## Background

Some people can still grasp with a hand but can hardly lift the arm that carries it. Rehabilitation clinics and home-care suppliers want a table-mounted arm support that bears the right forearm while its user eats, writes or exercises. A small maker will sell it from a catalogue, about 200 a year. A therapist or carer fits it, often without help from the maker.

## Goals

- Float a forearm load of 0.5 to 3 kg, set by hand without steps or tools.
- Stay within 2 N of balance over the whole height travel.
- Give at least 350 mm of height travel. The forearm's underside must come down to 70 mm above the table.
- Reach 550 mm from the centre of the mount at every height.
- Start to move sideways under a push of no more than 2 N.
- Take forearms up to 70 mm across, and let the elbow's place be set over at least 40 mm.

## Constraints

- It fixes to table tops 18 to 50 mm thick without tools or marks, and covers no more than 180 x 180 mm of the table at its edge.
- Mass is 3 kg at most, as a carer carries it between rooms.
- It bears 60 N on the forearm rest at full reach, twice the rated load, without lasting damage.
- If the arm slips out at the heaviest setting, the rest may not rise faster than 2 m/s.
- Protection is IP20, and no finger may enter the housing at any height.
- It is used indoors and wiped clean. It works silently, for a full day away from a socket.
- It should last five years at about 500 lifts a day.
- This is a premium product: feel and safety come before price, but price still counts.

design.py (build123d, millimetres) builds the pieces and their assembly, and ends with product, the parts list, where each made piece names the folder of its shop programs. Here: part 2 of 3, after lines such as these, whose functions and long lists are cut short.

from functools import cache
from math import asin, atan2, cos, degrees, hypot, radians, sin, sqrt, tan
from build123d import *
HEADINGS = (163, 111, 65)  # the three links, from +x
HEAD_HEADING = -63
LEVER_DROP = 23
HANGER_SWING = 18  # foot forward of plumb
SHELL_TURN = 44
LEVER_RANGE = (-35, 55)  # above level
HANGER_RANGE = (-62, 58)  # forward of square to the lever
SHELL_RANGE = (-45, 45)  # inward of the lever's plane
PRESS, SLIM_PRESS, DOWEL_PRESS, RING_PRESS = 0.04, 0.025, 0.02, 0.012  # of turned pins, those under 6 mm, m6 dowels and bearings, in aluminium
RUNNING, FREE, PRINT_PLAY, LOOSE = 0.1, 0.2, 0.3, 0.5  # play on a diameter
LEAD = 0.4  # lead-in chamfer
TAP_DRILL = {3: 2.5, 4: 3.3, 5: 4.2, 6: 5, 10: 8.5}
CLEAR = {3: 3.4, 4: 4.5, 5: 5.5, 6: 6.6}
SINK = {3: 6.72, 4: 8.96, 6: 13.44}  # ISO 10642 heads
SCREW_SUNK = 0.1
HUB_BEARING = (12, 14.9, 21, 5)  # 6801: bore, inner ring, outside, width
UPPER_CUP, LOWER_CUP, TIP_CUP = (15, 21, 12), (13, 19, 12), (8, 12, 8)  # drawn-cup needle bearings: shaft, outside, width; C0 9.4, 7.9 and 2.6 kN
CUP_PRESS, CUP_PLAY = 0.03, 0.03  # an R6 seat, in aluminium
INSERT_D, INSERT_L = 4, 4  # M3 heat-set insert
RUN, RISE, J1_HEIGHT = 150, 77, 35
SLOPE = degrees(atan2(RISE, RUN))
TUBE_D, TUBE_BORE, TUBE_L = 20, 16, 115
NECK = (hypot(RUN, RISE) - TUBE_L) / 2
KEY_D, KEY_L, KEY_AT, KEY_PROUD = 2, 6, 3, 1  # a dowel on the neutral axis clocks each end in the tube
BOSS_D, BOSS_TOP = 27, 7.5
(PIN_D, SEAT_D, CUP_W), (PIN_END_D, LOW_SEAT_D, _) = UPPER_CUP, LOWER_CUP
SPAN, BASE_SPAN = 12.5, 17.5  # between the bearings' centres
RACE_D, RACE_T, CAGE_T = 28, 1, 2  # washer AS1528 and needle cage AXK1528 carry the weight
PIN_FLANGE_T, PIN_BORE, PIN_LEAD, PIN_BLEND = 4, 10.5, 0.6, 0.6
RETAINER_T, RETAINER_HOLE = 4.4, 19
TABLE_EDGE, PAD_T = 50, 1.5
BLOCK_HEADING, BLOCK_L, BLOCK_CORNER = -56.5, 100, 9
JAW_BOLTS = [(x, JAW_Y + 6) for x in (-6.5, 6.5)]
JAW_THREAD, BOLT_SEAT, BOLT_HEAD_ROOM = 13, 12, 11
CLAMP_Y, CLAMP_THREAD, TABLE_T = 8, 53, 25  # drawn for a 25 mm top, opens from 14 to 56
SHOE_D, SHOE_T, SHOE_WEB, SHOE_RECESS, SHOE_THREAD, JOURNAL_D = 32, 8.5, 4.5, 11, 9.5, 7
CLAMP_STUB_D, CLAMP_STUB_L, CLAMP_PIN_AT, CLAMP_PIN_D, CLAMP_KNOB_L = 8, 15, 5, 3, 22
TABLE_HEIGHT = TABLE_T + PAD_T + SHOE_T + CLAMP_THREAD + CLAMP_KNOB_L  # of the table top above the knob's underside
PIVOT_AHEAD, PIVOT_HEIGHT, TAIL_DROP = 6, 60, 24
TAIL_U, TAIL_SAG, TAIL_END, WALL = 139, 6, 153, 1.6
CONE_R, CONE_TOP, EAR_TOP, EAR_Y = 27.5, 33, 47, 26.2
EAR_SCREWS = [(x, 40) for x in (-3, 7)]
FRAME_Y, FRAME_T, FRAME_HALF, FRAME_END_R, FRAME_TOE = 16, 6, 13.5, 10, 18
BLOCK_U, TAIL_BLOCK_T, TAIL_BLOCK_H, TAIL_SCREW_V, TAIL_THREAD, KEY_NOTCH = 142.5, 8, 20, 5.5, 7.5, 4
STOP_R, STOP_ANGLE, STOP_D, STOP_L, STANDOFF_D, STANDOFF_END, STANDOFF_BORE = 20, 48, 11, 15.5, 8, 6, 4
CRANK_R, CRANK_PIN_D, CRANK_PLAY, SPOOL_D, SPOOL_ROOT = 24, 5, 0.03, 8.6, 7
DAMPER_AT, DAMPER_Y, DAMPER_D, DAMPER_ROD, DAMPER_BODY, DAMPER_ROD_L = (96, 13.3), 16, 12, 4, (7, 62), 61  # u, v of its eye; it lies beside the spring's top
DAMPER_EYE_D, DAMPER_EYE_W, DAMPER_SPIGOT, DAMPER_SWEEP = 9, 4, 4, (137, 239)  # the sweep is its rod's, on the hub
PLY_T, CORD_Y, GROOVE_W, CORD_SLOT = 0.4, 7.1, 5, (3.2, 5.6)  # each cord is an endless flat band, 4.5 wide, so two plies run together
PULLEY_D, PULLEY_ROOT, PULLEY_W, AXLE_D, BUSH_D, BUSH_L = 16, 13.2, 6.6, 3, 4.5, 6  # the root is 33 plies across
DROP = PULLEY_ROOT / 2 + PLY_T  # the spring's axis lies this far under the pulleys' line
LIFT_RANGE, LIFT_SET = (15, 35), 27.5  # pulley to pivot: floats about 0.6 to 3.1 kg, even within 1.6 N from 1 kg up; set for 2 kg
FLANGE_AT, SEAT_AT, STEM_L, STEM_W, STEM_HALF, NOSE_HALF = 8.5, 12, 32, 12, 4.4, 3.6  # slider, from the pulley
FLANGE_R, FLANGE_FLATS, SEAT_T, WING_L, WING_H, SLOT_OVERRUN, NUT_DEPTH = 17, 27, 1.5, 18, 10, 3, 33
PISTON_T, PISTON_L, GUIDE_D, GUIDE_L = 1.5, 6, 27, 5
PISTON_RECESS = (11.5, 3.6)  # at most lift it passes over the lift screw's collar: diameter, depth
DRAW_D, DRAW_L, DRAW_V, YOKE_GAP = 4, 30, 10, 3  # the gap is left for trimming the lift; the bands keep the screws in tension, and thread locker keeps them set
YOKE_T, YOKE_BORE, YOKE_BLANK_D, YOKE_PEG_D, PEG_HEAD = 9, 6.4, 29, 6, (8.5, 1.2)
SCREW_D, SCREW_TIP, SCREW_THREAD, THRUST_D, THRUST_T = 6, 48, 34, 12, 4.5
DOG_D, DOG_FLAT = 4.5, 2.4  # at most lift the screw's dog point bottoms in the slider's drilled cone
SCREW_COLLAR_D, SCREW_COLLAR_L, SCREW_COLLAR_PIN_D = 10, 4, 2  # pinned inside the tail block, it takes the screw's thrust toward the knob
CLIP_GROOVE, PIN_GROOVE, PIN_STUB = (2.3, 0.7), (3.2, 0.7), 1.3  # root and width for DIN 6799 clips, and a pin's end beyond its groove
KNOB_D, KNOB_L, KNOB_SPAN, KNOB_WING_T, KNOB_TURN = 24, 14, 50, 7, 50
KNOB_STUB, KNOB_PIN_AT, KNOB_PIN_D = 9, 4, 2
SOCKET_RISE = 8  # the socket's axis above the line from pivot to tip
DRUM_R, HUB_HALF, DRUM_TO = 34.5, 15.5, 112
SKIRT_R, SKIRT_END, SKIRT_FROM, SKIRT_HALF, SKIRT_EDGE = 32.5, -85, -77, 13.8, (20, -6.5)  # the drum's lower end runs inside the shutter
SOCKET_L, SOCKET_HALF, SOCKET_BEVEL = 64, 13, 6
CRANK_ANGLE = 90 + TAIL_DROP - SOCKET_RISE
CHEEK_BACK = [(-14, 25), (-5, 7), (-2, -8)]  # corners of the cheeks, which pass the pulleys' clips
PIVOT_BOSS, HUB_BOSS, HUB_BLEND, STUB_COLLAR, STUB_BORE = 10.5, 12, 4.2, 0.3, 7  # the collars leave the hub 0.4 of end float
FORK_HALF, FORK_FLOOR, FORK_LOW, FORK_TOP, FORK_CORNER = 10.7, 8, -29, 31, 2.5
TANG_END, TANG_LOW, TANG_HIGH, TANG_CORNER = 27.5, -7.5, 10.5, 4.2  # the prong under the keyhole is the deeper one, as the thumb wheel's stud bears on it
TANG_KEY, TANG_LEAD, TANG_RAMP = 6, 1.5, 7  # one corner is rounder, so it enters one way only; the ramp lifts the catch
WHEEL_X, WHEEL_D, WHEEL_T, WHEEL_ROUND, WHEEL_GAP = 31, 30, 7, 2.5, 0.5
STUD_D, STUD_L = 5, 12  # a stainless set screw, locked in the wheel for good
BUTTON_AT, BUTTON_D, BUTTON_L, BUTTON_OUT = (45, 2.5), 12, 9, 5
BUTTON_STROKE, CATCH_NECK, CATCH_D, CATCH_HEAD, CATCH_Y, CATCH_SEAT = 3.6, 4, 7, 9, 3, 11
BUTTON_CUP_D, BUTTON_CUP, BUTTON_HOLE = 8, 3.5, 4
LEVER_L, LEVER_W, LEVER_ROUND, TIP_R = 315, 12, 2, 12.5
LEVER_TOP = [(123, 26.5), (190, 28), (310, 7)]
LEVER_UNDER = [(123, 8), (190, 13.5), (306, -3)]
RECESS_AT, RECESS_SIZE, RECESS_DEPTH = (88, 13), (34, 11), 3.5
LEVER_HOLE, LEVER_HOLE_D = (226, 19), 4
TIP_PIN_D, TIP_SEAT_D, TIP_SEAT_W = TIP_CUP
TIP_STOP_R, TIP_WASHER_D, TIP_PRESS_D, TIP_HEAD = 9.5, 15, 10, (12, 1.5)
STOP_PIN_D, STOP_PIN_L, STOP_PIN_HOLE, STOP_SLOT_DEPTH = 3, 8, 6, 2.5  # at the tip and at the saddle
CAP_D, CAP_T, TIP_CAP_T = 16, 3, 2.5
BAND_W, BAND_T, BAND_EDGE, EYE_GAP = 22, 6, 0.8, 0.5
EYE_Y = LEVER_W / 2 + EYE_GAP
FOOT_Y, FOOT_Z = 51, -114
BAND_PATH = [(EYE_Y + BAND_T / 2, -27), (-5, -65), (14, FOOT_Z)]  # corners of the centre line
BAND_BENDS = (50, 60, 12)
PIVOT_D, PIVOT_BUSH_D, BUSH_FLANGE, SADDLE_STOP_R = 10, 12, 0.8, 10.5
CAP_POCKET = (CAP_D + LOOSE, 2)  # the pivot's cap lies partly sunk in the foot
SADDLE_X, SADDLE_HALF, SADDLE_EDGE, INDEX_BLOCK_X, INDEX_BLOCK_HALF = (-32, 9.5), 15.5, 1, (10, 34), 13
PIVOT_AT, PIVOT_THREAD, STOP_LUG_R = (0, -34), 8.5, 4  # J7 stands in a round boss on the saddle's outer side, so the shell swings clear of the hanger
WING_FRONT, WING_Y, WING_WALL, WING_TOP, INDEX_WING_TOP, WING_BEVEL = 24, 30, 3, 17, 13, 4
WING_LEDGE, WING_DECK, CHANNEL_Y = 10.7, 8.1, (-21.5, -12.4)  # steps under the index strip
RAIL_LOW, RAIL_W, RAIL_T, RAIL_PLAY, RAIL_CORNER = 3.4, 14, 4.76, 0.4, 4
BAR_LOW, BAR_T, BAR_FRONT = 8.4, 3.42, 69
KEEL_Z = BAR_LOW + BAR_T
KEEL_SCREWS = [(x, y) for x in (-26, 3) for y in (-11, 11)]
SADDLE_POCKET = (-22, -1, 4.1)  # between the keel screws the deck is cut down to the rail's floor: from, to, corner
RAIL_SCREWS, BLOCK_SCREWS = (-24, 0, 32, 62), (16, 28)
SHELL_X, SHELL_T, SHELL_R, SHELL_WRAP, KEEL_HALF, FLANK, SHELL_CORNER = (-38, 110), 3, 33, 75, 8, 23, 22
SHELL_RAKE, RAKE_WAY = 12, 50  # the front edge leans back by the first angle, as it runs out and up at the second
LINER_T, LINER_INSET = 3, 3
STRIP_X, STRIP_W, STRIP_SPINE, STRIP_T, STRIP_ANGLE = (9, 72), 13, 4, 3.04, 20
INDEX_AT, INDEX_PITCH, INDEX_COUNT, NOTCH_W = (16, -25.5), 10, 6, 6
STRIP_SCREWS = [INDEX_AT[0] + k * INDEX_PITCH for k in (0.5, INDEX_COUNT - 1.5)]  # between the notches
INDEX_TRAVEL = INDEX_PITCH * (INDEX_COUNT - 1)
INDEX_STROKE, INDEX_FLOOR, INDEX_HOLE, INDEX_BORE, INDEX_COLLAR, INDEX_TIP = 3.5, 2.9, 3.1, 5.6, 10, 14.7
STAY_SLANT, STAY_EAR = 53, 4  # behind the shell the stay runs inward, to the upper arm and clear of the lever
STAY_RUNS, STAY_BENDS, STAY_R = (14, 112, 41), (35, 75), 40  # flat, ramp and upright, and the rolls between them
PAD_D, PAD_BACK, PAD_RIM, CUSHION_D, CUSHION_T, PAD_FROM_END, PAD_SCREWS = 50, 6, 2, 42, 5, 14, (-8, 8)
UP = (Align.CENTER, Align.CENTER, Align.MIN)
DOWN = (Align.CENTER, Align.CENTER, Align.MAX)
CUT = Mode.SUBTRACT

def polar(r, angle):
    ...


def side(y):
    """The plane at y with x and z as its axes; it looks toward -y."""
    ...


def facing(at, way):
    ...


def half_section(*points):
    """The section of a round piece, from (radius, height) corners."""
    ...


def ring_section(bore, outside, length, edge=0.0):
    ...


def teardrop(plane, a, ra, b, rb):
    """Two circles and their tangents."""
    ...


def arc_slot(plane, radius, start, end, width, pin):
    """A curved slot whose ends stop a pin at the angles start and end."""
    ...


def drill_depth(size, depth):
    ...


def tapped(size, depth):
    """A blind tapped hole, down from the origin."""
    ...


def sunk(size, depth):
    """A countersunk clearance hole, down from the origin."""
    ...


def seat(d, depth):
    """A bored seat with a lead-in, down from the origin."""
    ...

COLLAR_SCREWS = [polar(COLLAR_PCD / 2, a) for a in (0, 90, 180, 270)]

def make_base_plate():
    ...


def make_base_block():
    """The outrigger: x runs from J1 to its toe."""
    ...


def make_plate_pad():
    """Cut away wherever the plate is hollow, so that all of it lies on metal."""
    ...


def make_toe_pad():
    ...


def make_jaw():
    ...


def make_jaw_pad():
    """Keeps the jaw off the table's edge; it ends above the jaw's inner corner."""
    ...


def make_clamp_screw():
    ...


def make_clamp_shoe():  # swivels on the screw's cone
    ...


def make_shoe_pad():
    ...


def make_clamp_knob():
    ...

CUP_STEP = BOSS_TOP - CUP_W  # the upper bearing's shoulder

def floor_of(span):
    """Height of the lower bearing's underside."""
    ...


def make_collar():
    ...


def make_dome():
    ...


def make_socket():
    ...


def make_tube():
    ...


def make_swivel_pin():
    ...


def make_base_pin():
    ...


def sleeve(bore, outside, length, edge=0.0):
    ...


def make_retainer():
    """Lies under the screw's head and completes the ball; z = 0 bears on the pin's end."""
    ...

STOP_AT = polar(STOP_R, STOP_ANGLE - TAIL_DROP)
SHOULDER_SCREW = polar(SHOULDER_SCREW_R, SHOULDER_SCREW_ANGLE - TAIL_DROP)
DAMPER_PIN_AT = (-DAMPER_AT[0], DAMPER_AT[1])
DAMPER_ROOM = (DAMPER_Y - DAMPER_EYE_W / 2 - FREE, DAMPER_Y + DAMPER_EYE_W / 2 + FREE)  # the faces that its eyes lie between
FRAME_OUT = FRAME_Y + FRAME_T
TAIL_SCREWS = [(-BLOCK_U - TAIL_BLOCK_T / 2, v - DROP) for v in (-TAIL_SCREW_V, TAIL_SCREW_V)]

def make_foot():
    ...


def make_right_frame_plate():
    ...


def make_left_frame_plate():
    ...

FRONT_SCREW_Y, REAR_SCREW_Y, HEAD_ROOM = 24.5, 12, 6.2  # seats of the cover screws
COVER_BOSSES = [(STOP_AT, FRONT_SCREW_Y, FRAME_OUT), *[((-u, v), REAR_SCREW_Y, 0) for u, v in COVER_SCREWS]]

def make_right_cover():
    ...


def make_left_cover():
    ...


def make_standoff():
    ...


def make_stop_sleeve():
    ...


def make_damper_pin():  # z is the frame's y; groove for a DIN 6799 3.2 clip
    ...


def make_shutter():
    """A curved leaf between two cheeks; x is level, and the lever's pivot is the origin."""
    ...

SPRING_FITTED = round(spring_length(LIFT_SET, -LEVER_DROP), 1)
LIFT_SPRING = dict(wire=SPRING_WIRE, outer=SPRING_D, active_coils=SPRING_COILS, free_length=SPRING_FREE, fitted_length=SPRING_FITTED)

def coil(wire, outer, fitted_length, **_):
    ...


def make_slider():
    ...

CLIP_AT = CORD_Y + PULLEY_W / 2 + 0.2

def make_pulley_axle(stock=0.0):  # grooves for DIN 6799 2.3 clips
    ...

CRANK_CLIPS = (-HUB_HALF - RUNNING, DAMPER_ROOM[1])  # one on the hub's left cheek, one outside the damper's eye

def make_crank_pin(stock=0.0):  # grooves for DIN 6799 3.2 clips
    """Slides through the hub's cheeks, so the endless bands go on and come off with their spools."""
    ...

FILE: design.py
def flanged(bore, outside, root, collar=0.0):
    """A wheel with a flat groove for the band, and a collar under it."""
    low, high = (PULLEY_W - GROOVE_W) / 2, (PULLEY_W + GROOVE_W) / 2
    with BuildPart() as wheel:
        revolve(ring_section(bore, outside, PULLEY_W), Axis.Z)
        revolve(half_section((root / 2, low), (outside, low), (outside, high), (root / 2, high)), Axis.Z, mode=CUT)
        if collar:
            with Locations((0, 0, -collar)):
                add(sleeve(bore, root, collar))
    return wheel.part


@cache
def make_pulley():
    return flanged(BUSH_D, PULLEY_D, PULLEY_ROOT)


@cache
def make_spool():  # the collars of the two meet in the middle of the fork
    return flanged(CRANK_PIN_D + RUNNING, SPOOL_D, SPOOL_ROOT, CORD_Y - PULLEY_W / 2 - RUNNING)


@cache
def make_lift_spring():
    return coil(**LIFT_SPRING)


DRAW_SCREWS = [(v, 0) for v in (-DRAW_V, DRAW_V)]


@cache
def piston_blank():
    bore, guide, recess, floor = (SCREW_D + FREE) / 2, GUIDE_D / 2, PISTON_RECESS[0] / 2, PISTON_T - PISTON_RECESS[1]
    with BuildPart() as piston:
        revolve(half_section((bore, -PISTON_L), (guide - LEAD, -PISTON_L), (guide, LEAD - PISTON_L), (guide, 0), (FLANGE_R, 0), (FLANGE_R, PISTON_T),
                             (recess, PISTON_T), (recess, floor), (bore, floor)), Axis.Z)
    return piston.part


@cache
def make_piston():
    """Seats the spring, and slides on the lift screw; the draw screws' heads bear on it."""
    with BuildPart() as piston:
        add(piston_blank())
        with Locations(*[(*at, PISTON_T) for at in DRAW_SCREWS]):
            add(sunk(DRAW_D, PISTON_T + PISTON_L), mode=CUT)
    return piston.part


@cache
def yoke_blank():
    r, peg, (head, high), inner, outer = YOKE_BLANK_D / 2, YOKE_PEG_D / 2, PEG_HEAD, CORD_Y - GROOVE_W / 2, CORD_Y + GROOVE_W / 2
    half = [(0, outer + high), (head / 2 - LEAD, outer + high), (head / 2, outer + high - LEAD), (head / 2, outer), (peg, outer), (peg, inner), (r, inner)]
    with BuildPart() as yoke:
        revolve(half_section(*half, *[(x, -z) for x, z in reversed(half)]), Axis.Z)
    return yoke.part


@cache
def make_yoke():  # z runs along its pegs, and y along the lift screw
    """A cross bar inside the spring; each band is hung over one of its headed pegs."""
    with BuildPart() as yoke:
        add(yoke_blank())
        with Locations(Plane.XZ):
            Cylinder(GUIDE_D / 2, YOKE_T, mode=Mode.INTERSECT)
            Hole(YOKE_BORE / 2)
            with Locations(*DRAW_SCREWS):
                Hole(DRAW_D / 2)  # M4
    return yoke.part


COLLAR_U = BLOCK_U + TAIL_BLOCK_T  # where the lift screw's shoulder bears on its thrust bearing
KNOB_U = TAIL_END + 0.5
SCREW_COLLAR_U = BLOCK_U - FREE - SCREW_COLLAR_L / 2  # the pinned collar's middle
NUT_APEX = LIFT_RANGE[1] + SEAT_AT + STEM_L - drill_depth(SCREW_D, NUT_DEPTH) - 0.3 * TAP_DRILL[SCREW_D]  # of the slider's drilled cone, at most lift


@cache
def lift_screw_blank():
    r, dog, end = SCREW_D / 2, DOG_D / 2, KNOB_U + KNOB_STUB
    tip, cone = (NUT_APEX + 0.3 * d for d in (DOG_FLAT, DOG_D))
    with BuildPart() as screw:
        revolve(half_section((0, tip), (DOG_FLAT / 2, tip), (dog, cone), (dog, SCREW_TIP), (r, SCREW_TIP + r - dog), (r, COLLAR_U),
                             (THRUST_D / 2 - 0.5, COLLAR_U), (THRUST_D / 2 - 0.5, KNOB_U), (r, KNOB_U), (r, end - LEAD), (r - LEAD, end), (0, end)), Axis.Z)
    return screw.part


@cache
def make_lift_screw():  # z is u
    with BuildPart() as screw:
        add(lift_screw_blank())
        with Locations(facing((0, 0, KNOB_U + KNOB_PIN_AT), (1, 0, 0))):
            Hole((KNOB_PIN_D - DOWEL_PRESS) / 2)
        with Locations(facing((0, 0, SCREW_COLLAR_U), (0, 1, 0))):
            Hole((SCREW_COLLAR_PIN_D - DOWEL_PRESS) / 2)
    return screw.part


@cache
def screw_collar_blank():
    with BuildPart() as collar:
        Cylinder(SCREW_COLLAR_D / 2, SCREW_COLLAR_L)
        Hole((SCREW_D + RUNNING) / 2)
    return collar.part


@cache
def make_lift_screw_collar():
    with BuildPart() as collar:
        add(screw_collar_blank())
        with Locations(Plane.XZ):
            Hole((SCREW_COLLAR_PIN_D + RUNNING) / 2)
    return collar.part


@cache
def make_tail_block():
    with BuildPart() as block:
        Box(TAIL_BLOCK_H, 2 * FRAME_Y, TAIL_BLOCK_T, align=UP)
        with Locations((0, 0, TAIL_BLOCK_T)):
            CounterBoreHole((SCREW_D + RUNNING) / 2, (THRUST_D + FREE) / 2, THRUST_T)
        with Locations(*DRAW_SCREWS):  # a key reaches the draw screws through these
            Hole(KEY_NOTCH / 2)
        with Locations(*[facing((v, s * FRAME_Y, TAIL_BLOCK_T / 2), (0, s, 0)) for v in (-TAIL_SCREW_V, TAIL_SCREW_V) for s in (-1, 1)]):
            add(tapped(3, TAIL_THREAD), mode=CUT)
    return block.part


@cache
def make_lift_knob():
    with BuildPart() as knob:
        with BuildSketch() as outline:
            Circle(KNOB_D / 2)
            SlotOverall(KNOB_SPAN, KNOB_WING_T, rotation=90)
            fillet([v for v in outline.vertices() if abs(v.X) > 1 and abs(hypot(v.X, v.Y) - KNOB_D / 2) < 0.01 and abs(v.Y) > 1], 6)
        extrude(amount=KNOB_L)
        fillet(knob.edges().group_by(Axis.Z)[-1], 2.5)
        Hole((SCREW_D + PRINT_PLAY) / 2, KNOB_STUB + 0.5)
        with Locations(facing((0, 0, KNOB_PIN_AT), (1, 0, 0))):
            Hole((KNOB_PIN_D + PRINT_PLAY) / 2)
    return knob.part


# ---------------------------------------------------------------- Hub and lever

CRANK_AT = polar(CRANK_R, CRANK_ANGLE)
BUTTON_Y = -HUB_HALF - BUTTON_OUT + BUTTON_L  # the button's inner end


def tang_section(plane, play=0.0):
    """The lever's tang, on a plane across the socket."""
    with BuildSketch(plane) as section:
        with Locations((0, (TANG_LOW + TANG_HIGH) / 2)):
            Rectangle(LEVER_W + play, TANG_HIGH - TANG_LOW + play)
        key, *others = section.vertices().sort_by_distance((-LEVER_W, TANG_LOW))
        fillet(others, TANG_CORNER)
        fillet(section.vertices().sort_by_distance(key)[0], TANG_KEY)
    return section.sketch


STUB_D = HUB_BEARING[0]


@cache
def make_hub():
    """A drum between the covers; the lever's socket runs along x."""
    notch = WHEEL_X - WHEEL_D / 2 - 1
    with BuildPart() as hub:
        with BuildSketch(Plane.XZ) as outline:
            Circle(DRUM_R)
            Polygon(*[polar(2 * DRUM_R, a) for a in (SKIRT_END, -20, 45, DRUM_TO)], polar(DRUM_R, DRUM_TO), *CHEEK_BACK, polar(DRUM_R, SKIRT_END), align=None, mode=Mode.INTERSECT)
            Circle(PIVOT_BOSS)
            for corner in CHEEK_BACK:
                fillet(outline.vertices().sort_by_distance(corner)[0], HUB_BLEND)
            add(arc_slot(Plane.XY, SKIRT_R + HUB_BLEND, SKIRT_FROM, -50, 2 * HUB_BLEND, 2 * HUB_BLEND), mode=CUT)  # leaves a lip at the skirt's end
            with Locations((SOCKET_L / 2, 0)):
                Rectangle(SOCKET_L, 2 * SOCKET_HALF)
            with Locations((notch, -SOCKET_HALF)):
                Rectangle(SOCKET_L, DRUM_R, align=(Align.MIN, Align.MAX), mode=CUT)
            for corner, r in (((sqrt(DRUM_R**2 - SOCKET_HALF**2), SOCKET_HALF), 4.5), ((notch, -SOCKET_HALF), HUB_BLEND)):
                fillet(outline.vertices().sort_by_distance(corner)[0], r)
        extrude(amount=HUB_HALF, both=True)
        chamfer(hub.edges().filter_by(Axis.Z).group_by(Axis.X)[-1], SOCKET_BEVEL)
        ends = [STOP_ANGLE - SOCKET_RISE - a for a in reversed(LEVER_RANGE)]
        extrude(arc_slot(Plane.XZ, STOP_R, *ends, STOP_D + LOOSE, STOP_D), HUB_HALF, both=True, mode=CUT)
        for s in (-1, 1):
            with BuildSketch(side(s * SKIRT_HALF)) as relief:  # for the shutter's cheeks
                with Locations(SKIRT_EDGE):
                    Rectangle(2 * DRUM_R, DRUM_R, align=(Align.MAX, Align.MAX))
                Circle(HUB_BOSS, mode=CUT)
                fillet(relief.vertices().sort_by_distance((HUB_BOSS, SKIRT_EDGE[1]))[0], HUB_BLEND)
            extrude(amount=-s * HUB_HALF, mode=CUT)
        with BuildSketch(Plane.YZ.offset(FORK_FLOOR)):  # the fork for crank and slider
            with Locations((0, (FORK_LOW + FORK_TOP) / 2)):
                RectangleRounded(2 * FORK_HALF, FORK_TOP - FORK_LOW, FORK_CORNER)
        extrude(amount=-DRUM_R, mode=CUT)
        with BuildSketch(side(DAMPER_ROOM[0])):  # relief for the damper's eye and rod
            with Locations(CRANK_AT):
                Polygon((0, 0), *[polar(DRUM_R, a) for a in DAMPER_SWEEP], align=None)
            offset(amount=DAMPER_EYE_D / 2 + LOOSE)
        extrude(amount=-HUB_HALF, mode=CUT)
        extrude(tang_section(Plane.YZ.offset(SOCKET_L), RUNNING), TANG_END - SOCKET_L - 0.5, mode=CUT)
        chamfer(hub.faces().sort_by(Axis.X)[-1].inner_wires()[0].edges(), TANG_LEAD)
        with Locations(Plane.XZ):
            Hole(STUB_D / 2)
            with Locations(CRANK_AT):
                Hole(CRANK_PIN_D / 2)
        x, z = BUTTON_AT
        with Locations(facing((x, BUTTON_Y + BUTTON_STROKE, z), (0, -1, 0))):
            Cylinder((BUTTON_D + FREE) / 2, HUB_HALF, align=UP, mode=CUT)
            Hole((CATCH_NECK + FREE) / 2, HUB_HALF)
        with Locations(facing((x, HUB_HALF, z), (0, 1, 0))):
            CounterBoreHole((CATCH_D + RUNNING) / 2, (CATCH_HEAD + LOOSE) / 2, HUB_HALF - CATCH_SEAT, HUB_HALF)
        with Locations((WHEEL_X, 0, -SOCKET_HALF)):
            Hole(STUD_D / 2, SOCKET_HALF)
    return hub.part


@cache
def make_stub_axle():
    r, tight, bore, start, collar, end = STUB_D / 2, (STUB_D + PRESS) / 2, STUB_BORE / 2, FORK_HALF + 0.1, HUB_HALF + STUB_COLLAR, FRAME_Y + HUB_BEARING[3]
    with BuildPart() as axle:
        revolve(half_section((bore, start), (tight - 0.3, start), (tight, start + 0.5), (tight, HUB_HALF), (7.2, HUB_HALF), (7.2, collar), (r, collar), (r, end - LEAD), (r - LEAD, end), (bore, end)), Axis.Z)
    return axle.part


WHEEL_STEM = WHEEL_GAP + SOCKET_HALF + TANG_LOW  # how far the stud stands out, to press on the lever's tang


@cache
def make_thumb_wheel():
    with BuildPart() as wheel:
        Cylinder(WHEEL_D / 2, WHEEL_T, align=DOWN)
        fillet(wheel.edges().filter_by(GeomType.CIRCLE), WHEEL_ROUND)
        Hole(STUD_D / 2)
    return wheel.part


@cache
def make_button():
    with BuildPart() as button:
        Cylinder(BUTTON_D / 2, BUTTON_L, align=DOWN)
        fillet(button.edges().group_by(Axis.Z)[0], 2)
        Hole(BUTTON_CUP_D / 2, BUTTON_CUP)
        Hole(CATCH_NECK / 2, BUTTON_CUP + BUTTON_HOLE)
    return button.part


@cache
def make_catch_pin():  # its land holds the lever's tang until the button is pressed
    neck, land, head, end = (CATCH_NECK + SLIM_PRESS) / 2, CATCH_D / 2, CATCH_HEAD / 2, BUTTON_Y - BUTTON_CUP - BUTTON_HOLE
    with BuildPart() as pin:
        revolve(half_section((0, end), (neck - 0.3, end), (neck, end + 0.6), (neck, CATCH_Y), (land - 0.3, CATCH_Y), (land, CATCH_Y + 0.3), (land, CATCH_SEAT), (head, CATCH_SEAT), (head, CATCH_SEAT + 1.2), (0, CATCH_SEAT + 1.2)), Axis.Z)
    return pin.part


BUTTON_SPRING = dict(wire=0.5, outer=7.5, active_coils=3, free_length=11, fitted_length=BUTTON_CUP + BUTTON_STROKE)
INDEX_SPRING = dict(wire=0.45, outer=5, active_coils=4, free_length=10.5, fitted_length=round(INDEX_COLLAR - INDEX_FLOOR, 1))  # 3.8 N seated, 7.6 N pulled


def make_button_spring():
    return coil(**BUTTON_SPRING)


def make_index_spring():
    return coil(**INDEX_SPRING)


def in_lever(x, z):
    """A point of the socket, in the lever's axes."""
    return polar(hypot(x, z), degrees(atan2(z, x)) + SOCKET_RISE)


TIP_STOP_AT = Vector(LEVER_L, 0) + Vector(polar(TIP_STOP_R, sum(HANGER_RANGE) / 2 - 90))
LEVER_ROOT = SOCKET_L + 0.3
TIP_BOSS_Y = LEVER_W / 2 - 2 * TIP_SEAT_W


@cache
def lever_blank():
    """The bowed bar with its rounded edges; x runs from the pivot to the tip."""
    top, under = in_lever(LEVER_ROOT, SOCKET_HALF - 1), in_lever(LEVER_ROOT, 1 - SOCKET_HALF)
    with BuildPart() as lever:
        with BuildSketch(Plane.XZ) as outline:
            with BuildLine():
                for root, (first, middle, last) in ((top, LEVER_TOP), (under, LEVER_UNDER)):
                    bow = ThreePointArc(root, first, middle)
                    TangentArc(middle, last, tangent=bow % 1)
                Line(top, under)
                Line(LEVER_TOP[-1], LEVER_UNDER[-1])
            make_face()
            with Locations((LEVER_L, 0)):
                Circle(TIP_R)
            for end in (LEVER_TOP[-1], LEVER_UNDER[-1]):
                fillet(outline.vertices().sort_by_distance(end)[0], 10)
        extrude(amount=LEVER_W / 2, both=True)
        fillet(lever.edges().filter_by(GeomType.CIRCLE), LEVER_ROUND)
    return lever.part


@cache
def make_lever():
    socket = Plane.XZ.rotated((0, -SOCKET_RISE, 0))
    with BuildPart() as lever:
        add(lever_blank())
        end = Plane.YZ.rotated((0, -SOCKET_RISE, 0)).offset(TANG_END)
        extrude(tang_section(end), LEVER_ROOT - TANG_END)
        chamfer(lever.faces().sort_by(Axis(end.origin, end.z_dir))[0].edges(), TANG_LEAD)
        with BuildSketch(Plane.XY.rotated((0, -SOCKET_RISE, 0))):  # ramp for the catch pin
            Polygon((TANG_END, CATCH_Y - LEAD), (TANG_END + TANG_RAMP, LEVER_W / 2), (TANG_END, LEVER_W / 2), align=None)
        extrude(amount=SOCKET_HALF, both=True, mode=CUT)
        with Locations(facing((LEVER_L, TIP_BOSS_Y, 0), (0, 1, 0))):
            Cylinder(CAP_D / 2, TIP_SEAT_W, align=UP)
        with Locations(facing((LEVER_L, LEVER_W / 2, 0), (0, 1, 0))):
            add(seat(TIP_SEAT_D - CUP_PRESS, 2 * TIP_SEAT_W), mode=CUT)
        with Locations(facing((TIP_STOP_AT.X, LEVER_W / 2, TIP_STOP_AT.Y), (0, 1, 0))):
            Hole((STOP_PIN_D - DOWEL_PRESS) / 2, STOP_PIN_HOLE)
        with BuildSketch(socket):  # keyhole for the catch pin
            SlotCenterPoint((TANG_END, BUTTON_AT[1]), BUTTON_AT, CATCH_NECK + LOOSE)
        extrude(amount=LEVER_W, both=True, mode=CUT)
        with BuildSketch(socket.offset(-CATCH_Y + 0.1)):
            with Locations(BUTTON_AT):
                Circle((CATCH_D + FREE) / 2)
        extrude(amount=-LEVER_W, mode=CUT)
        for s in (-1, 1):
            with BuildSketch(side(s * (LEVER_W / 2 - RECESS_DEPTH))):
                with Locations(RECESS_AT):
                    RectangleRounded(*RECESS_SIZE, 3.5, rotation=10)
            extrude(amount=-s * LEVER_W, mode=CUT)
        with Locations(facing((LEVER_HOLE[0], 0, LEVER_HOLE[1]), (0, 1, 0))):
            Hole(LEVER_HOLE_D / 2)
    return lever.part


# ---------------------------------------------------------------- Hanger, saddle and shell

TIP_PIN_END = TIP_BOSS_Y - EYE_GAP - 0.15  # a washer at each end, and a little float
TIP_PIN_TOP = EYE_Y + BAND_T
CAP_Y = TIP_PIN_END - TIP_CAP_T


@cache
def make_tip_pin(stock=0.0):  # z is the hanger's y; the thread lies in the soft end, beyond the needles' journal
    r, tight, hole, (head, high) = TIP_PIN_D / 2 + stock, (TIP_PRESS_D + PRESS) / 2 + stock, CLEAR[4] / 2, TIP_HEAD
    end, step, top = TIP_PIN_END, EYE_Y + 0.1, TIP_PIN_TOP + high
    with BuildPart() as pin:
        revolve(half_section((hole, end), (r - LEAD, end), (r, end + LEAD), (r, step), (tight - LEAD, step), (tight, step + LEAD), (tight, TIP_PIN_TOP), (head / 2, TIP_PIN_TOP),
                             (head / 2, top - 0.8), (head / 2 - 0.8, top), (2, top), (2, EYE_Y), (hole, EYE_Y)), Axis.Z)
    return pin.part


def round_cap(thickness):
    with BuildPart() as cap:
        Cylinder(CAP_D / 2, thickness, align=DOWN)
        fillet(cap.edges().group_by(Axis.Z)[-1], 2)
        add(sunk(4, thickness), mode=CUT)
    return cap.part


@cache
def make_tip_cap():
    return round_cap(TIP_CAP_T)


@cache
def make_hanger():
    """Hangs from J6, the y axis; its foot reaches under the forearm."""
    r, top = BAND_W / 2, FOOT_Z + BAND_T / 2
    with BuildPart() as hanger:
        with BuildSketch(Plane.YZ):
            with BuildLine():
                FilletPolyline((BAND_PATH[0][0], r + 3), *BAND_PATH, (FOOT_Y + r + 3, FOOT_Z), radius=BAND_BENDS)
            trace(line_width=BAND_T)
        extrude(amount=r, both=True)
        chamfer([e for s in (0, -1) for e in hanger.faces().sort_by(Axis.X)[s].edges() if abs(e.length - BAND_T) > 0.01], BAND_EDGE)
        with BuildSketch(Plane.XZ):
            Rectangle(2 * BAND_W, BAND_W, align=(Align.CENTER, Align.MIN))
            Circle(r, mode=CUT)
        extrude(amount=-BAND_W, mode=CUT)
        with BuildSketch(Plane((0, FOOT_Y, FOOT_Z))):
            Rectangle(2 * BAND_W, BAND_W, align=(Align.CENTER, Align.MIN))
            Circle(r, mode=CUT)
        extrude(amount=BAND_T, both=True, mode=CUT)
        with Locations(side(EYE_Y)):
            Hole(TIP_PRESS_D / 2)
        swing = (HANGER_RANGE[1] - HANGER_RANGE[0]) / 2
        extrude(arc_slot(side(EYE_Y), TIP_STOP_R, -90 - swing, -90 + swing, STOP_PIN_D + 0.3, STOP_PIN_D), -STOP_SLOT_DEPTH, mode=CUT)
        with Locations((0, FOOT_Y, FOOT_Z)):
            Hole(PIVOT_BUSH_D / 2, BAND_T)
        with Locations((0, FOOT_Y, top - BAND_T)):
            Cylinder(CAP_POCKET[0] / 2, CAP_POCKET[1], align=UP, mode=CUT)
        extrude(arc_slot(Plane((0, FOOT_Y, top)), SADDLE_STOP_R, *[a - 90 for a in SHELL_RANGE], STOP_PIN_D + LOOSE, STOP_PIN_D), -STOP_SLOT_DEPTH, mode=CUT)
    return hanger.part


FOOT_WEB = BAND_T - CAP_POCKET[1]


@cache
def make_pivot_bush():
    bore, r, length = PIVOT_D / 2, PIVOT_BUSH_D / 2 + 0.02, FOOT_WEB / 2 - 0.1
    with BuildPart() as bush:
        revolve(half_section((bore, BUSH_FLANGE), (CAP_D / 2, BUSH_FLANGE), (CAP_D / 2, 0), (r, 0), (r, 0.3 - length), (r - 0.2, -length), (bore, -length)), Axis.Z)
    return bush.part


PIVOT_L = FOOT_WEB + 2 * BUSH_FLANGE + 0.15
SADDLE_STOP_AT = (PIVOT_AT[0], PIVOT_AT[1] - SADDLE_STOP_R)


@cache
def make_pivot_cap():
    return round_cap(CAP_T)


def deck_section(*deck):
    """What is cut from the saddle's and the index block's section: all above the deck, and the rail's channel."""
    with BuildSketch(Plane.YZ) as section:
        Polygon((WING_WALL - WING_Y, WING_TOP), *deck, (WING_Y, deck[-1][1]), (WING_Y, WING_TOP), align=None)
        with Locations((0, RAIL_LOW)):
            Rectangle(RAIL_W + RAIL_PLAY, WING_TOP - RAIL_LOW, align=(Align.CENTER, Align.MIN))
    return section.sketch


@cache
def make_saddle():
    """Turns on J7, and carries the shell; the stay slides through it along x, under the keel bar."""
    (rear, front), (start, end, corner_r) = SADDLE_X, SADDLE_POCKET
    with BuildPart() as saddle:
        with BuildSketch() as plan:
            Polygon((rear, SADDLE_HALF), (rear, -WING_Y), (PIVOT_AT[0], -WING_Y), PIVOT_AT, (front, PIVOT_AT[1]), (front, SADDLE_HALF), align=None)
            with Locations(PIVOT_AT):
                Circle(front)
            for corner, r in (((rear, -WING_Y), 9), ((rear, SADDLE_HALF), RAIL_CORNER), ((-front, -WING_Y), 4.1)):
                fillet(plan.vertices().sort_by_distance(corner)[0], r)
        extrude(amount=WING_TOP)
        extrude(teardrop(Plane.XY, PIVOT_AT, front, SADDLE_STOP_AT, STOP_LUG_R), BAR_LOW, dir=(0, 0, 1))  # lug for the stop pin
        chamfer(saddle.edges().group_by(Axis.Z)[0], SADDLE_EDGE)
        extrude(deck_section((WING_WALL - WING_Y, BAR_LOW)), front - rear, both=True, mode=CUT)
        with BuildSketch(Plane.XY.offset(RAIL_LOW)):
            with Locations((start, WING_WALL - WING_Y)):
                RectangleRounded(end - start, 2 * WING_Y, corner_r, align=(Align.MIN, Align.MIN))
        extrude(amount=WING_TOP, mode=CUT)
        with Locations(PIVOT_AT):
            Cylinder(PIVOT_D / 2 - 0.04, PIVOT_L, align=DOWN)
        chamfer(saddle.edges().group_by(Axis.Z)[0], LEAD)
        with Locations(facing((*PIVOT_AT, -PIVOT_L), (0, 0, -1))):
            add(tapped(4, PIVOT_THREAD), mode=CUT)
        with Locations(*KEEL_SCREWS):
            Hole(1.5)
        with Locations(facing((*SADDLE_STOP_AT, 0), (0, 0, -1))):
            Hole((STOP_PIN_D - DOWEL_PRESS) / 2, STOP_PIN_HOLE)
    return saddle.part


INDEX_BLOCK_TOP = KEEL_Z - LOOSE

@cache
def make_index_block():
    """Sits on the stay's nose and runs along the keel bar; it holds the index pin, and ends the stay's travel to the rear."""
    (rear, nose), half = INDEX_BLOCK_X, INDEX_BLOCK_HALF
    deck = [(WING_WALL - WING_Y, WING_LEDGE), (CHANNEL_Y[0], WING_LEDGE), (CHANNEL_Y[0], WING_DECK), (CHANNEL_Y[1], WING_DECK), (CHANNEL_Y[1], INDEX_BLOCK_TOP)]
    with BuildPart() as block:
        with BuildSketch() as plan:
            Polygon((rear, half), (rear, -WING_Y), (WING_FRONT, -WING_Y), (WING_FRONT, -half), (nose, -half), (nose, half), align=None)
            fillet([v for v in plan.vertices() if v.X > rear + 1], 4.5)
        extrude(amount=INDEX_WING_TOP)
        extrude(deck_section(*deck), nose, mode=CUT)
        with BuildSketch(Plane.YZ):
            Polygon((-WING_Y, WING_BEVEL), (-WING_Y, 0), (WING_BEVEL - WING_Y, 0), align=None)
        extrude(amount=nose, mode=CUT)
        with Locations((*INDEX_AT, INDEX_WING_TOP)):
            CounterBoreHole(INDEX_HOLE / 2, INDEX_BORE / 2, INDEX_WING_TOP - INDEX_FLOOR)
        with Locations(*[facing((x, 0, 0), (0, 0, -1)) for x in BLOCK_SCREWS]):
            add(sunk(3, RAIL_LOW), mode=CUT)
    return block.part


INDEX_KNOB_L = 4


@cache
def make_index_pin():
    step, collar = INDEX_FLOOR + INDEX_STROKE, INDEX_BORE / 2 - 0.05
    with BuildPart() as pin:
        revolve(half_section((0, -INDEX_KNOB_L), (1.1, -INDEX_KNOB_L), (1.5, 0.4 - INDEX_KNOB_L), (1.5, step), (1.95, step), (1.95, INDEX_COLLAR), (collar, INDEX_COLLAR),
                             (collar, INDEX_TIP - 0.2), (collar - 0.2, INDEX_TIP), (0, INDEX_TIP)), Axis.Z)
    return pin.part


@cache
def make_index_knob():
    with BuildPart() as knob:
        revolve(half_section((1.5, 0), (3, 0), (3, -1.5), (5.5, -2), (5.5, 0.5 - INDEX_KNOB_L), (5, -INDEX_KNOB_L), (1.5, -INDEX_KNOB_L)), Axis.Z)
    return knob.part


def on_shell(angle, inward=0.0):
    """A point (y, z) of the shell's +y bend, so many degrees up from the keel."""
    return Vector(KEEL_HALF, SHELL_R) + Vector(polar(SHELL_R - inward, angle - 90))


def trough(outer, thickness, inset):
    """A sheet formed to the shell's section, lying outer inside its outside."""
    start, length = SHELL_X[0] + inset, SHELL_X[1] - SHELL_X[0] - 2 * inset
    way = Vector(polar(FLANK - inset, SHELL_WRAP))
    with BuildPart() as sheet:
        with BuildSketch(Plane.YZ.offset(start)):
            with BuildLine():
                for t in (outer, outer + thickness):
                    Line((0, t), on_shell(0, t))
                    ThreePointArc(*[on_shell(a, t) for a in (0, SHELL_WRAP / 2, SHELL_WRAP)])
                    Line(on_shell(SHELL_WRAP, t), on_shell(SHELL_WRAP, t) + way)
                Line((0, outer), (0, outer + thickness))
                Line(*[on_shell(SHELL_WRAP, t) + way for t in (outer, outer + thickness)])
            make_face()
            mirror(about=Plane.YZ)
        extrude(amount=length, dir=(1, 0, 0))
        out, up = polar(tan(radians(SHELL_RAKE)), RAKE_WAY)
        for s in (-1, 1):
            split(bisect_by=facing((start + length, s * KEEL_HALF, outer + thickness / 2), (1, s * out, up)), keep=Keep.BOTTOM)
        fillet([e for e in sheet.edges() if abs(e.length - thickness) < 0.05 and e.center().Z > SHELL_R], SHELL_CORNER - inset)
    return sheet.part


STRIP_PLANE = Plane((0, -on_shell(STRIP_ANGLE).X, on_shell(STRIP_ANGLE).Y), x_dir=(1, 0, 0), z_dir=(0, -sin(radians(STRIP_ANGLE)), -cos(radians(STRIP_ANGLE))))


@cache
def make_shell():
    with BuildPart() as shell:
        add(trough(0, SHELL_T, 0))
        with Locations(*[(x, 0, SHELL_T - SCREW_SUNK) for x in RAIL_SCREWS]):
            add(sunk(3, SHELL_T + 1), mode=CUT)
        with Locations(*[STRIP_PLANE * Pos(x, 0, SCREW_SUNK - SHELL_T) * Rot(180, 0, 0) for x in STRIP_SCREWS]):
            add(sunk(3, SHELL_T + 1), mode=CUT)
    return shell.part


@cache
def make_liner():
    return trough(SHELL_T, LINER_T, LINER_INSET)


@cache
def make_index_strip():
    """Notched along both edges, so that it serves a left or a right shell."""
    with BuildPart() as strip:
        with BuildSketch():
            with Locations((sum(STRIP_X) / 2, 0)):
                RectangleRounded(STRIP_X[1] - STRIP_X[0], STRIP_W, 2)
            with Locations((INDEX_AT[0] + INDEX_PITCH * (INDEX_COUNT - 1) / 2, 0)):
                with GridLocations(INDEX_PITCH, STRIP_SPINE + STRIP_W, INDEX_COUNT, 2):
                    RectangleRounded(NOTCH_W, STRIP_W, 1.5, mode=CUT)
        extrude(amount=STRIP_T)
        with Locations(*[(x, 0, 0) for x in STRIP_SCREWS]):
            Hole(1.5)
    return strip.part


@cache
def make_keel_bar():
    """Carries the shell; its head is screwed to the saddle, and closes the rail's channel."""
    rear, neck = SADDLE_X[0] + 1, SADDLE_X[1] - 1
    with BuildPart() as bar:
        with BuildSketch() as outline:
            half = [(BAR_FRONT, RAIL_W / 2), (neck, RAIL_W / 2), (neck, SADDLE_HALF), (rear, SADDLE_HALF)]
            Polygon(*half, *[(x, -y) for x, y in reversed(half)], align=None)
            fillet([v for v in outline.vertices() if abs(v.X - neck) > 0.01], 3)
            fillet([v for v in outline.vertices() if abs(v.X - neck) < 0.01], 0.8)
        extrude(amount=BAR_T)
        with Locations(*[(x, 0, 0) for x in RAIL_SCREWS]):
            Hole(1.5)
        with Locations(*[(x, y, BAR_T) for x, y in KEEL_SCREWS]):
            add(sunk(3, BAR_T), mode=CUT)
    return bar.part


STAY_STOP_X = SADDLE_X[0] - INDEX_TRAVEL - LOOSE  # a shoulder ends the stay's forward travel
STAY_KNEE = STAY_STOP_X + 2
STAY_FRAMES = [Pos(STAY_KNEE, 0, 0) * Rot(0, 0, 180 - STAY_SLANT)]  # where each straight starts; x runs along it, on its outer face
for run, bend in zip(STAY_RUNS, STAY_BENDS):
    STAY_FRAMES.append(STAY_FRAMES[-1] * Pos(run, 0, RAIL_T + STAY_R) * Rot(0, -bend, 0) * Pos(0, 0, -RAIL_T - STAY_R))
PAD_AT = STAY_RUNS[-1] - PAD_FROM_END


def rail_outline():
    """The stay from its nose back to the first roll."""
    half, nose = RAIL_W / 2, INDEX_BLOCK_X[1] - 1
    inner, outer = [tuple((STAY_FRAMES[0] * Pos(STAY_RUNS[0], y)).position)[:2] for y in (-half, half)]
    knee = (STAY_KNEE - half * tan(radians(STAY_SLANT / 2)), -half)
    with BuildSketch() as outline:
        Polygon((nose, half), (STAY_STOP_X, half), (STAY_STOP_X, half + STAY_EAR), inner, outer, knee, (nose, -half), align=None)
        fillet(outline.vertices().group_by(Axis.X)[-1], RAIL_CORNER)
        fillet(outline.vertices().sort_by_distance(knee)[0], 10)
    return outline.sketch


@cache
def make_stay():
    """A rail that slides in the saddle to suit the forearm's length, and runs on under the elbow and up behind it."""
    with BuildPart() as stay:
        extrude(rail_outline(), RAIL_T)
        for start, run, bend in zip(STAY_FRAMES, STAY_RUNS, STAY_BENDS):
            with BuildSketch(Plane(start * Pos(run, 0, 0) * Plane.YZ.location)):
                Rectangle(RAIL_W, RAIL_T, align=(Align.CENTER, Align.MIN))
            revolve(axis=Axis((run, 0, RAIL_T + STAY_R), (0, -1, 0)).located(start), revolution_arc=bend)
        with Locations(STAY_FRAMES[1]):
            Box(STAY_RUNS[1], RAIL_W, RAIL_T, align=(Align.MIN, Align.CENTER, Align.MIN))
        with BuildSketch(Plane(STAY_FRAMES[2])) as upright:
            Rectangle(STAY_RUNS[2], RAIL_W, align=(Align.MIN, Align.CENTER))
            fillet(upright.vertices().group_by(Axis.X)[-1], RAIL_CORNER)
            with Locations(*[(PAD_AT + x, 0) for x in PAD_SCREWS]):
                Circle(CLEAR[3] / 2, mode=CUT)
        extrude(amount=RAIL_T)
        with Locations(*[(x, 0, 0) for x in BLOCK_SCREWS]):
            Hole(1.5, RAIL_T + 1)
    return stay.part


@cache
def make_elbow_pad():
    """The cushion's dish; it is so light that the empty shell, set straight, hangs with its front only a little raised."""
    with BuildPart() as pad:
        Cylinder(PAD_D / 2, PAD_BACK + PAD_RIM, align=UP)
        fillet(pad.edges().group_by(Axis.Z)[0], 4)
        fillet(pad.edges().group_by(Axis.Z)[-1], 2)
        with Locations((0, 0, PAD_BACK)):
            Cylinder(CUSHION_D / 2 + 0.3, PAD_RIM, align=UP, mode=CUT)
        with Locations(*[(x, 0, 0) for x in PAD_SCREWS]):
            Hole(INSERT_D / 2)
    return pad.part


@cache
def make_cushion():
    with BuildPart() as cushion:
        Cylinder(CUSHION_D / 2, CUSHION_T, align=UP)
    return cushion.part


# ---------------------------------------------------------------- Standard parts

@cache
def make_inner_ring():
    bore, ring, _, width = HUB_BEARING
    return sleeve(bore, ring, width)


@cache
def make_outer_ring():
    _, ring, outside, width = HUB_BEARING
    return sleeve(ring + 0.5, outside, width, 0.3)


@cache
def make_cup(shaft, outside, width):
    return sleeve(shaft + CUP_PLAY, outside, width, 0.5)


@cache
def make_thrust_cage():
    with BuildPart() as cage:
        add(sleeve(PIN_D + RUNNING, RACE_D, CAGE_T))
        chamfer(cage.edges().filter_by(GeomType.CIRCLE).group_by(SortBy.RADIUS)[0], PIN_BLEND)
    return cage.part


def damper_half(*section):
    """A round body along z, with an eye about y at the origin."""
    with BuildPart() as half:
        revolve(half_section(*section), Axis.Z)
        with Locations(Plane.XZ):
            Cylinder(DAMPER_EYE_D / 2, DAMPER_EYE_W)
            Hole((CRANK_PIN_D + RUNNING) / 2)
    return half.part


@cache
def make_damper_body():
    r, neck, bore, (start, end) = DAMPER_D / 2, DAMPER_EYE_W / 2 - 0.1, (DAMPER_ROD + RUNNING) / 2, DAMPER_BODY
    return damper_half((0, 0), (neck, 0), (neck, start), (r - 1, start), (r, start + 1), (r, end - 1), (r - 1, end), (bore, end), (bore, start + 4), (0, start + 4))


@cache
def make_damper_rod():
    r, neck, start = DAMPER_ROD / 2, DAMPER_EYE_W / 2 - 0.1, DAMPER_BODY[0]
    return damper_half((0, 0), (0, -DAMPER_ROD_L), (r, -DAMPER_ROD_L), (r, -start), (neck, -start), (neck, 0))


@cache
def make_screw(kind, d, length):
    """ISO 10642 countersunk, ISO 7380 button head, ISO 4026 set or ISO 4762 cap screw."""
    r = d / 2
    if kind == "sunk":
        head, key = [(0, 0), (SINK[d] / 2, 0), (r, r - SINK[d] / 2)], {3: 2, 4: 2.5, 6: 4}[d]
    elif kind == "button":
        head, key = [(0, 0.55 * d), (0.39 * d, 0.55 * d), (0.87 * d, 0.22 * d), (0.95 * d, 0.08 * d), (0.95 * d, 0), (r, 0)], {3: 2, 4: 2.5}[d]
    elif kind == "set":
        head, key = [(0, 0), (r, 0)], d / 2
    else:
        across, key = {3: (5.5, 2.5), 6: (10, 5)}[d]
        head = [(0, d), (across / 2, d), (across / 2, 0), (r, 0)]
    with BuildPart() as screw:
        revolve(half_section(*head, (r, 0.12 * d - length), (0.38 * d, -length), (0, -length)), Axis.Z)
        with BuildSketch(Plane.XY.offset(head[0][1])):
            RegularPolygon(key / 2, 6, major_radius=False)
        extrude(amount=-0.4 * d, mode=CUT)
    return screw.part


@cache
def make_dowel(d, length):
    with BuildPart() as dowel:
        Cylinder(d / 2, length, align=UP)
        chamfer(dowel.edges().filter_by(GeomType.CIRCLE), d / 10)
    return dowel.part


@cache
def make_clip(groove, outside, thickness):
    """DIN 6799 E-clip, open toward +x."""
    with BuildPart() as clip:
        with BuildSketch():
            Circle(outside / 2)
            Circle(groove / 2, mode=CUT)
            Rectangle(outside, 0.85 * groove, align=(Align.MIN, Align.CENTER), mode=CUT)
        extrude(amount=thickness)
    return clip.part


@cache
def make_insert():
    with BuildPart() as insert:
        Cylinder(INSERT_D / 2, INSERT_L, align=DOWN)
        Hole(1.5)
    return insert.part


# ---------------------------------------------------------------- Places

TABLE = Pos(0, 0, TABLE_HEIGHT)
SWIVELS = [TABLE * Pos(0, 0, J1_HEIGHT)]
for heading in HEADINGS:
    SWIVELS.append(SWIVELS[-1] * Pos(*polar(RUN, heading), RISE))
LINKS = [at * Rot(0, 0, heading) * Rot(0, 90 - SLOPE, 0) for at, heading in zip(SWIVELS, HEADINGS)]  # z along the tube
LINK_ENDS = [end for link in LINKS for end in (link, link * Pos(0, 0, 2 * NECK + TUBE_L) * Rot(0, 180, 0))]  # dome, socket, dome ...
SPANS = (BASE_SPAN, SPAN, SPAN, SPAN)
BLOCK = TABLE * Rot(0, 0, BLOCK_HEADING)
CLAMP = TABLE * Pos(0, CLAMP_Y, -TABLE_T - PAD_T - SHOE_T)
FOOT = SWIVELS[3] * Rot(0, 0, HEAD_HEADING)
HEAD = FOOT * Pos(PIVOT_AHEAD, 0, PIVOT_HEIGHT)
FRAME = HEAD * Rot(0, -TAIL_DROP, 0)
TAIL = FRAME * Pos(0, 0, -DROP) * Rot(0, -90, 0)  # z is u
SLIDER = TAIL * Pos(0, 0, LIFT_SET)
PISTON = SLIDER * Pos(0, 0, SEAT_AT + SPRING_FITTED)
YOKE = PISTON * Pos(0, 0, -PISTON_L - YOKE_GAP - YOKE_T / 2)
KNOB = TAIL * Rot(0, 0, KNOB_TURN)
DAMPER_SPAN = Vector(polar(CRANK_R, 90 - LEVER_DROP)) - Vector(DAMPER_PIN_AT)  # from its eye to the crank
DAMPER = FRAME * Pos(DAMPER_PIN_AT[0], DAMPER_Y, DAMPER_PIN_AT[1]) * Rot(0, degrees(atan2(DAMPER_SPAN.X, DAMPER_SPAN.Y)), 0)
LEVER = HEAD * Rot(0, LEVER_DROP, 0)
HUB = LEVER * Rot(0, -SOCKET_RISE, 0)
TIP = LEVER * Pos(LEVER_L, 0, 0)
HANGER = TIP * Rot(0, -LEVER_DROP - HANGER_SWING, 0)
PIVOT = HANGER * Pos(0, FOOT_Y, FOOT_Z + BAND_T / 2 + BUSH_FLANGE) * Rot(0, 0, SHELL_TURN)
SADDLE = PIVOT * Pos(*PIVOT_AT).inverse()
SHELL = SADDLE * Pos(0, 0, KEEL_Z)
STAY = SADDLE * Pos(0, 0, RAIL_LOW)
STRIP = SHELL * STRIP_PLANE.location
PAD = STAY * STAY_FRAMES[-1] * Pos(PAD_AT, 0, RAIL_T)
FLIP = Rot(180, 0, 0)


def across(frame, at, y, way=1):
    """A place at (x, z) of frame, at y, with its z along way * y."""
    return frame * Pos(at[0], y, at[1]) * Rot(-90 * way, 0, 0)


if __name__ == "__main__":
    hub_rings = [across(FRAME, (0, 0), s * FRAME_Y, s) for s in (-1, 1)]
    pulleys = [across(SLIDER, (DROP, 0), s * (CORD_Y - PULLEY_W / 2), s) for s in (-1, 1)]
    spools = [across(HUB, CRANK_AT, s * (CORD_Y - PULLEY_W / 2), s) for s in (-1, 1)]
    assembly = Compound(children=[
        TABLE * make_base_plate(),  # Base plate-1
        BLOCK * make_base_block(),  # Base block-1
        TABLE * make_plate_pad(),  # Plate pad-1
        BLOCK * make_toe_pad(),  # Toe pad-1
        SWIVELS[0] * make_collar(),  # Collar-1
        *[TABLE * Pos(x, y, PAD_T + SCREW_SUNK) * FLIP * make_screw("sunk", 4, 25) for x, y in COLLAR_SCREWS],  # Collar screw
        TABLE * make_jaw(),  # Jaw-1
        TABLE * make_jaw_pad(),  # Jaw pad-1
        *[TABLE * Pos(x, y, BOLT_SEAT) * make_screw("cap", 6, 20) for x, y in JAW_BOLTS],  # Jaw screw
        CLAMP * make_clamp_screw(),  # Clamp screw-1
        CLAMP * make_clamp_shoe(),  # Clamp shoe-1
        CLAMP * Pos(0, 0, SHOE_T) * make_shoe_pad(),  # Shoe pad-1
        CLAMP * Pos(0, 0, SHOE_WEB + 0.2) * make_screw("button", 4, 8),  # Shoe screw-1
        CLAMP * Pos(0, 0, -CLAMP_THREAD) * make_clamp_knob(),  # Clamp knob-1
        CLAMP * Pos(-10, 0, -CLAMP_THREAD - CLAMP_PIN_AT) * Rot(0, 90, 0) * make_dowel(CLAMP_PIN_D, 20),  # Clamp knob pin-1
        *[end * make_dome() for end in LINK_ENDS[::2]],  # Dome
        *[link * Pos(0, 0, NECK) * make_tube() for link in LINKS],  # Link tube
        *[end * make_socket() for end in LINK_ENDS[1::2]],  # Socket
        *[end * Pos(0, TUBE_BORE / 2 + KEY_PROUD, NECK + KEY_AT) * Rot(90, 0, 0) * make_dowel(KEY_D, KEY_L) for end in LINK_ENDS],  # Link key
        SWIVELS[0] * make_base_pin(),  # Base pin-1
        *[at * make_swivel_pin() for at in SWIVELS[1:]],  # Swivel pin
        *[at * Pos(0, 0, CUP_STEP) * make_cup(*UPPER_CUP) for at in SWIVELS],  # Upper swivel bearing
        *[at * Pos(0, 0, floor_of(span)) * make_cup(*LOWER_CUP) for at, span in zip(SWIVELS, SPANS)],  # Lower swivel bearing
        *[at * Pos(0, 0, BOSS_TOP) * sleeve(PIN_D + RUNNING, RACE_D, RACE_T) for at in SWIVELS],  # Thrust race
        *[at * Pos(0, 0, BOSS_TOP + RACE_T) * make_thrust_cage() for at in SWIVELS],  # Thrust cage
        *[at * Pos(0, 0, floor_of(span)) * make_retainer() for at, span in zip(SWIVELS, SPANS)],  # Retainer
        SWIVELS[0] * Pos(0, 0, floor_of(BASE_SPAN) - RETAINER_T) * FLIP * make_screw("sunk", 6, 40),  # Base retainer screw-1
        *[at * Pos(0, 0, floor_of(SPAN) - RETAINER_T) * FLIP * make_screw("sunk", 6, 35) for at in SWIVELS[1:]],  # Retainer screw
        FOOT * make_foot(),  # Housing foot-1
        *[across(FOOT, at, s * EAR_Y, s) * make_screw("sunk", 4, 10) for s in (-1, 1) for at in EAR_SCREWS],  # Foot screw
        FRAME * make_left_frame_plate(),  # Left frame plate-1
        FRAME * make_right_frame_plate(),  # Right frame plate-1
        *[at * make_inner_ring() for at in hub_rings],  # Hub inner ring
        *[at * make_outer_ring() for at in hub_rings],  # Hub outer ring
        across(FRAME, STOP_AT, 0) * make_standoff(),  # Standoff-1
        *[across(FRAME, STOP_AT, s * 0.25, s) * make_stop_sleeve() for s in (-1, 1)],  # Stop sleeve
        across(FRAME, DAMPER_PIN_AT, 0) * make_damper_pin(),  # Damper pin-1
        across(FRAME, DAMPER_PIN_AT, DAMPER_ROOM[0] - 0.05, -1) * Rot(0, 0, -90) * make_clip(PIN_GROOVE[0], 7, 0.6),  # Damper clip-1
        DAMPER * make_damper_body(),  # Damper body-1
        DAMPER * Pos(0, 0, DAMPER_SPAN.length) * make_damper_rod(),  # Damper rod-1
        HEAD * make_shutter(),  # Shutter-1
        TAIL * Pos(0, 0, BLOCK_U) * make_tail_block(),  # Tail block-1
        *[across(FRAME, at, s * FRAME_OUT, s) * make_screw("sunk", 3, 12) for s in (-1, 1) for at in TAIL_SCREWS],  # Tail screw
        FRAME * make_left_cover(),  # Left cover-1
        FRAME * make_right_cover(),  # Right cover-1
        *[across(FRAME, at, -face) * make_insert() for at, _, face in COVER_BOSSES],  # Cover insert
        across(FRAME, STOP_AT, FRONT_SCREW_Y) * make_screw("cap", 3, 50),  # Front cover screw-1
        *[across(FRAME, at, head) * make_screw("cap", 3, 16) for at, head, _ in COVER_BOSSES[1:]],  # Rear cover screw
        *[across(FRAME, SHOULDER_SCREW, s * FRONT_SCREW_Y, s) * make_screw("cap", 3, 8) for s in (-1, 1)],  # Shoulder screw
        SLIDER * make_slider(),  # Slider-1
        across(SLIDER, (DROP, 0), 0) * make_pulley_axle(),  # Pulley axle-1
        *[at * make_pulley() for at in pulleys],  # Pulley
        *[at * Pos(0, 0, (PULLEY_W - BUSH_L) / 2) * sleeve(AXLE_D + 0.03, BUSH_D, BUSH_L) for at in pulleys],  # Pulley bush
        *[across(SLIDER, (DROP, 0), s * (CLIP_AT + 0.05), s) * make_clip(CLIP_GROOVE[0], 6, 0.6) for s in (-1, 1)],  # Pulley clip
        SLIDER * Pos(0, 0, SEAT_AT) * make_lift_spring(),  # Lift spring-1
        PISTON * make_piston(),  # Piston-1
        across(YOKE, (0, 0), 0) * make_yoke(),  # Yoke-1
        *[PISTON * Pos(*at, PISTON_T) * make_screw("sunk", DRAW_D, DRAW_L) for at in DRAW_SCREWS],  # Draw screw
        KNOB * make_lift_screw(),  # Lift screw-1
        TAIL * Pos(0, 0, COLLAR_U - THRUST_T) * sleeve(SCREW_D + RUNNING, THRUST_D, THRUST_T),  # Screw bearing-1
        KNOB * Pos(0, 0, SCREW_COLLAR_U) * make_lift_screw_collar(),  # Lift screw collar-1
        across(KNOB, (0, SCREW_COLLAR_U), -SCREW_COLLAR_D / 2) * make_dowel(SCREW_COLLAR_PIN_D, SCREW_COLLAR_D),  # Lift collar pin-1
        KNOB * Pos(0, 0, KNOB_U) * make_lift_knob(),  # Lift knob-1
        KNOB * Pos(-10, 0, KNOB_U + KNOB_PIN_AT) * Rot(0, 90, 0) * make_dowel(KNOB_PIN_D, 20),  # Lift knob pin-1
        HUB * make_hub(),  # Hub-1
        *[across(HUB, (0, 0), 0, s) * make_stub_axle() for s in (-1, 1)],  # Stub axle
        across(HUB, CRANK_AT, sum(CRANK_CLIPS) / 2) * make_crank_pin(),  # Crank pin-1
        *[across(HUB, CRANK_AT, y + s * 0.05, s) * Rot(0, 0, 90 * s) * make_clip(PIN_GROOVE[0], 7, 0.6) for s, y in zip((-1, 1), CRANK_CLIPS)],  # Crank clip
        *[at * make_spool() for at in spools],  # Spool
        HUB * Pos(WHEEL_X, 0, -SOCKET_HALF - WHEEL_GAP) * make_thumb_wheel(),  # Thumb wheel-1
        HUB * Pos(WHEEL_X, 0, TANG_LOW - STUD_L) * FLIP * make_screw("set", STUD_D, STUD_L),  # Wheel stud-1
        across(HUB, BUTTON_AT, BUTTON_Y) * make_button(),  # Button-1
        across(HUB, BUTTON_AT, 0) * make_catch_pin(),  # Catch pin-1
        across(HUB, BUTTON_AT, BUTTON_Y - BUTTON_CUP) * make_button_spring(),  # Button spring-1
        LEVER * make_lever(),  # Lever-1
        across(LEVER, (TIP_STOP_AT.X, TIP_STOP_AT.Y), LEVER_W / 2 - 5.5) * make_dowel(STOP_PIN_D, STOP_PIN_L),  # Tip stop pin-1
        *[across(TIP, (0, 0), TIP_BOSS_Y + k * TIP_SEAT_W) * make_cup(*TIP_CUP) for k in (0, 1)],  # Tip bearing
        *[across(HANGER, (0, 0), y) * sleeve(TIP_PIN_D + FREE, TIP_WASHER_D, EYE_GAP) for y in (TIP_PIN_END, LEVER_W / 2)],  # Tip washer
        across(HANGER, (0, 0), 0) * make_tip_pin(),  # Tip pin-1
        across(HANGER, (0, 0), CAP_Y, -1) * make_tip_cap(),  # Tip cap-1
        across(HANGER, (0, 0), CAP_Y, -1) * make_screw("sunk", 4, 25),  # Tip screw-1
        HANGER * make_hanger(),  # Hanger-1
        *[HANGER * Pos(0, FOOT_Y, FOOT_Z + CAP_POCKET[1] / 2) * turn * Pos(0, 0, FOOT_WEB / 2) * make_pivot_bush() for turn in (Location(), FLIP)],  # Pivot bush
        SADDLE * make_saddle(),  # Saddle-1
        SADDLE * Pos(*SADDLE_STOP_AT, -2.8) * make_dowel(STOP_PIN_D, STOP_PIN_L),  # Saddle stop pin-1
        PIVOT * Pos(0, 0, -PIVOT_L - CAP_T) * FLIP * make_pivot_cap(),  # Pivot cap-1
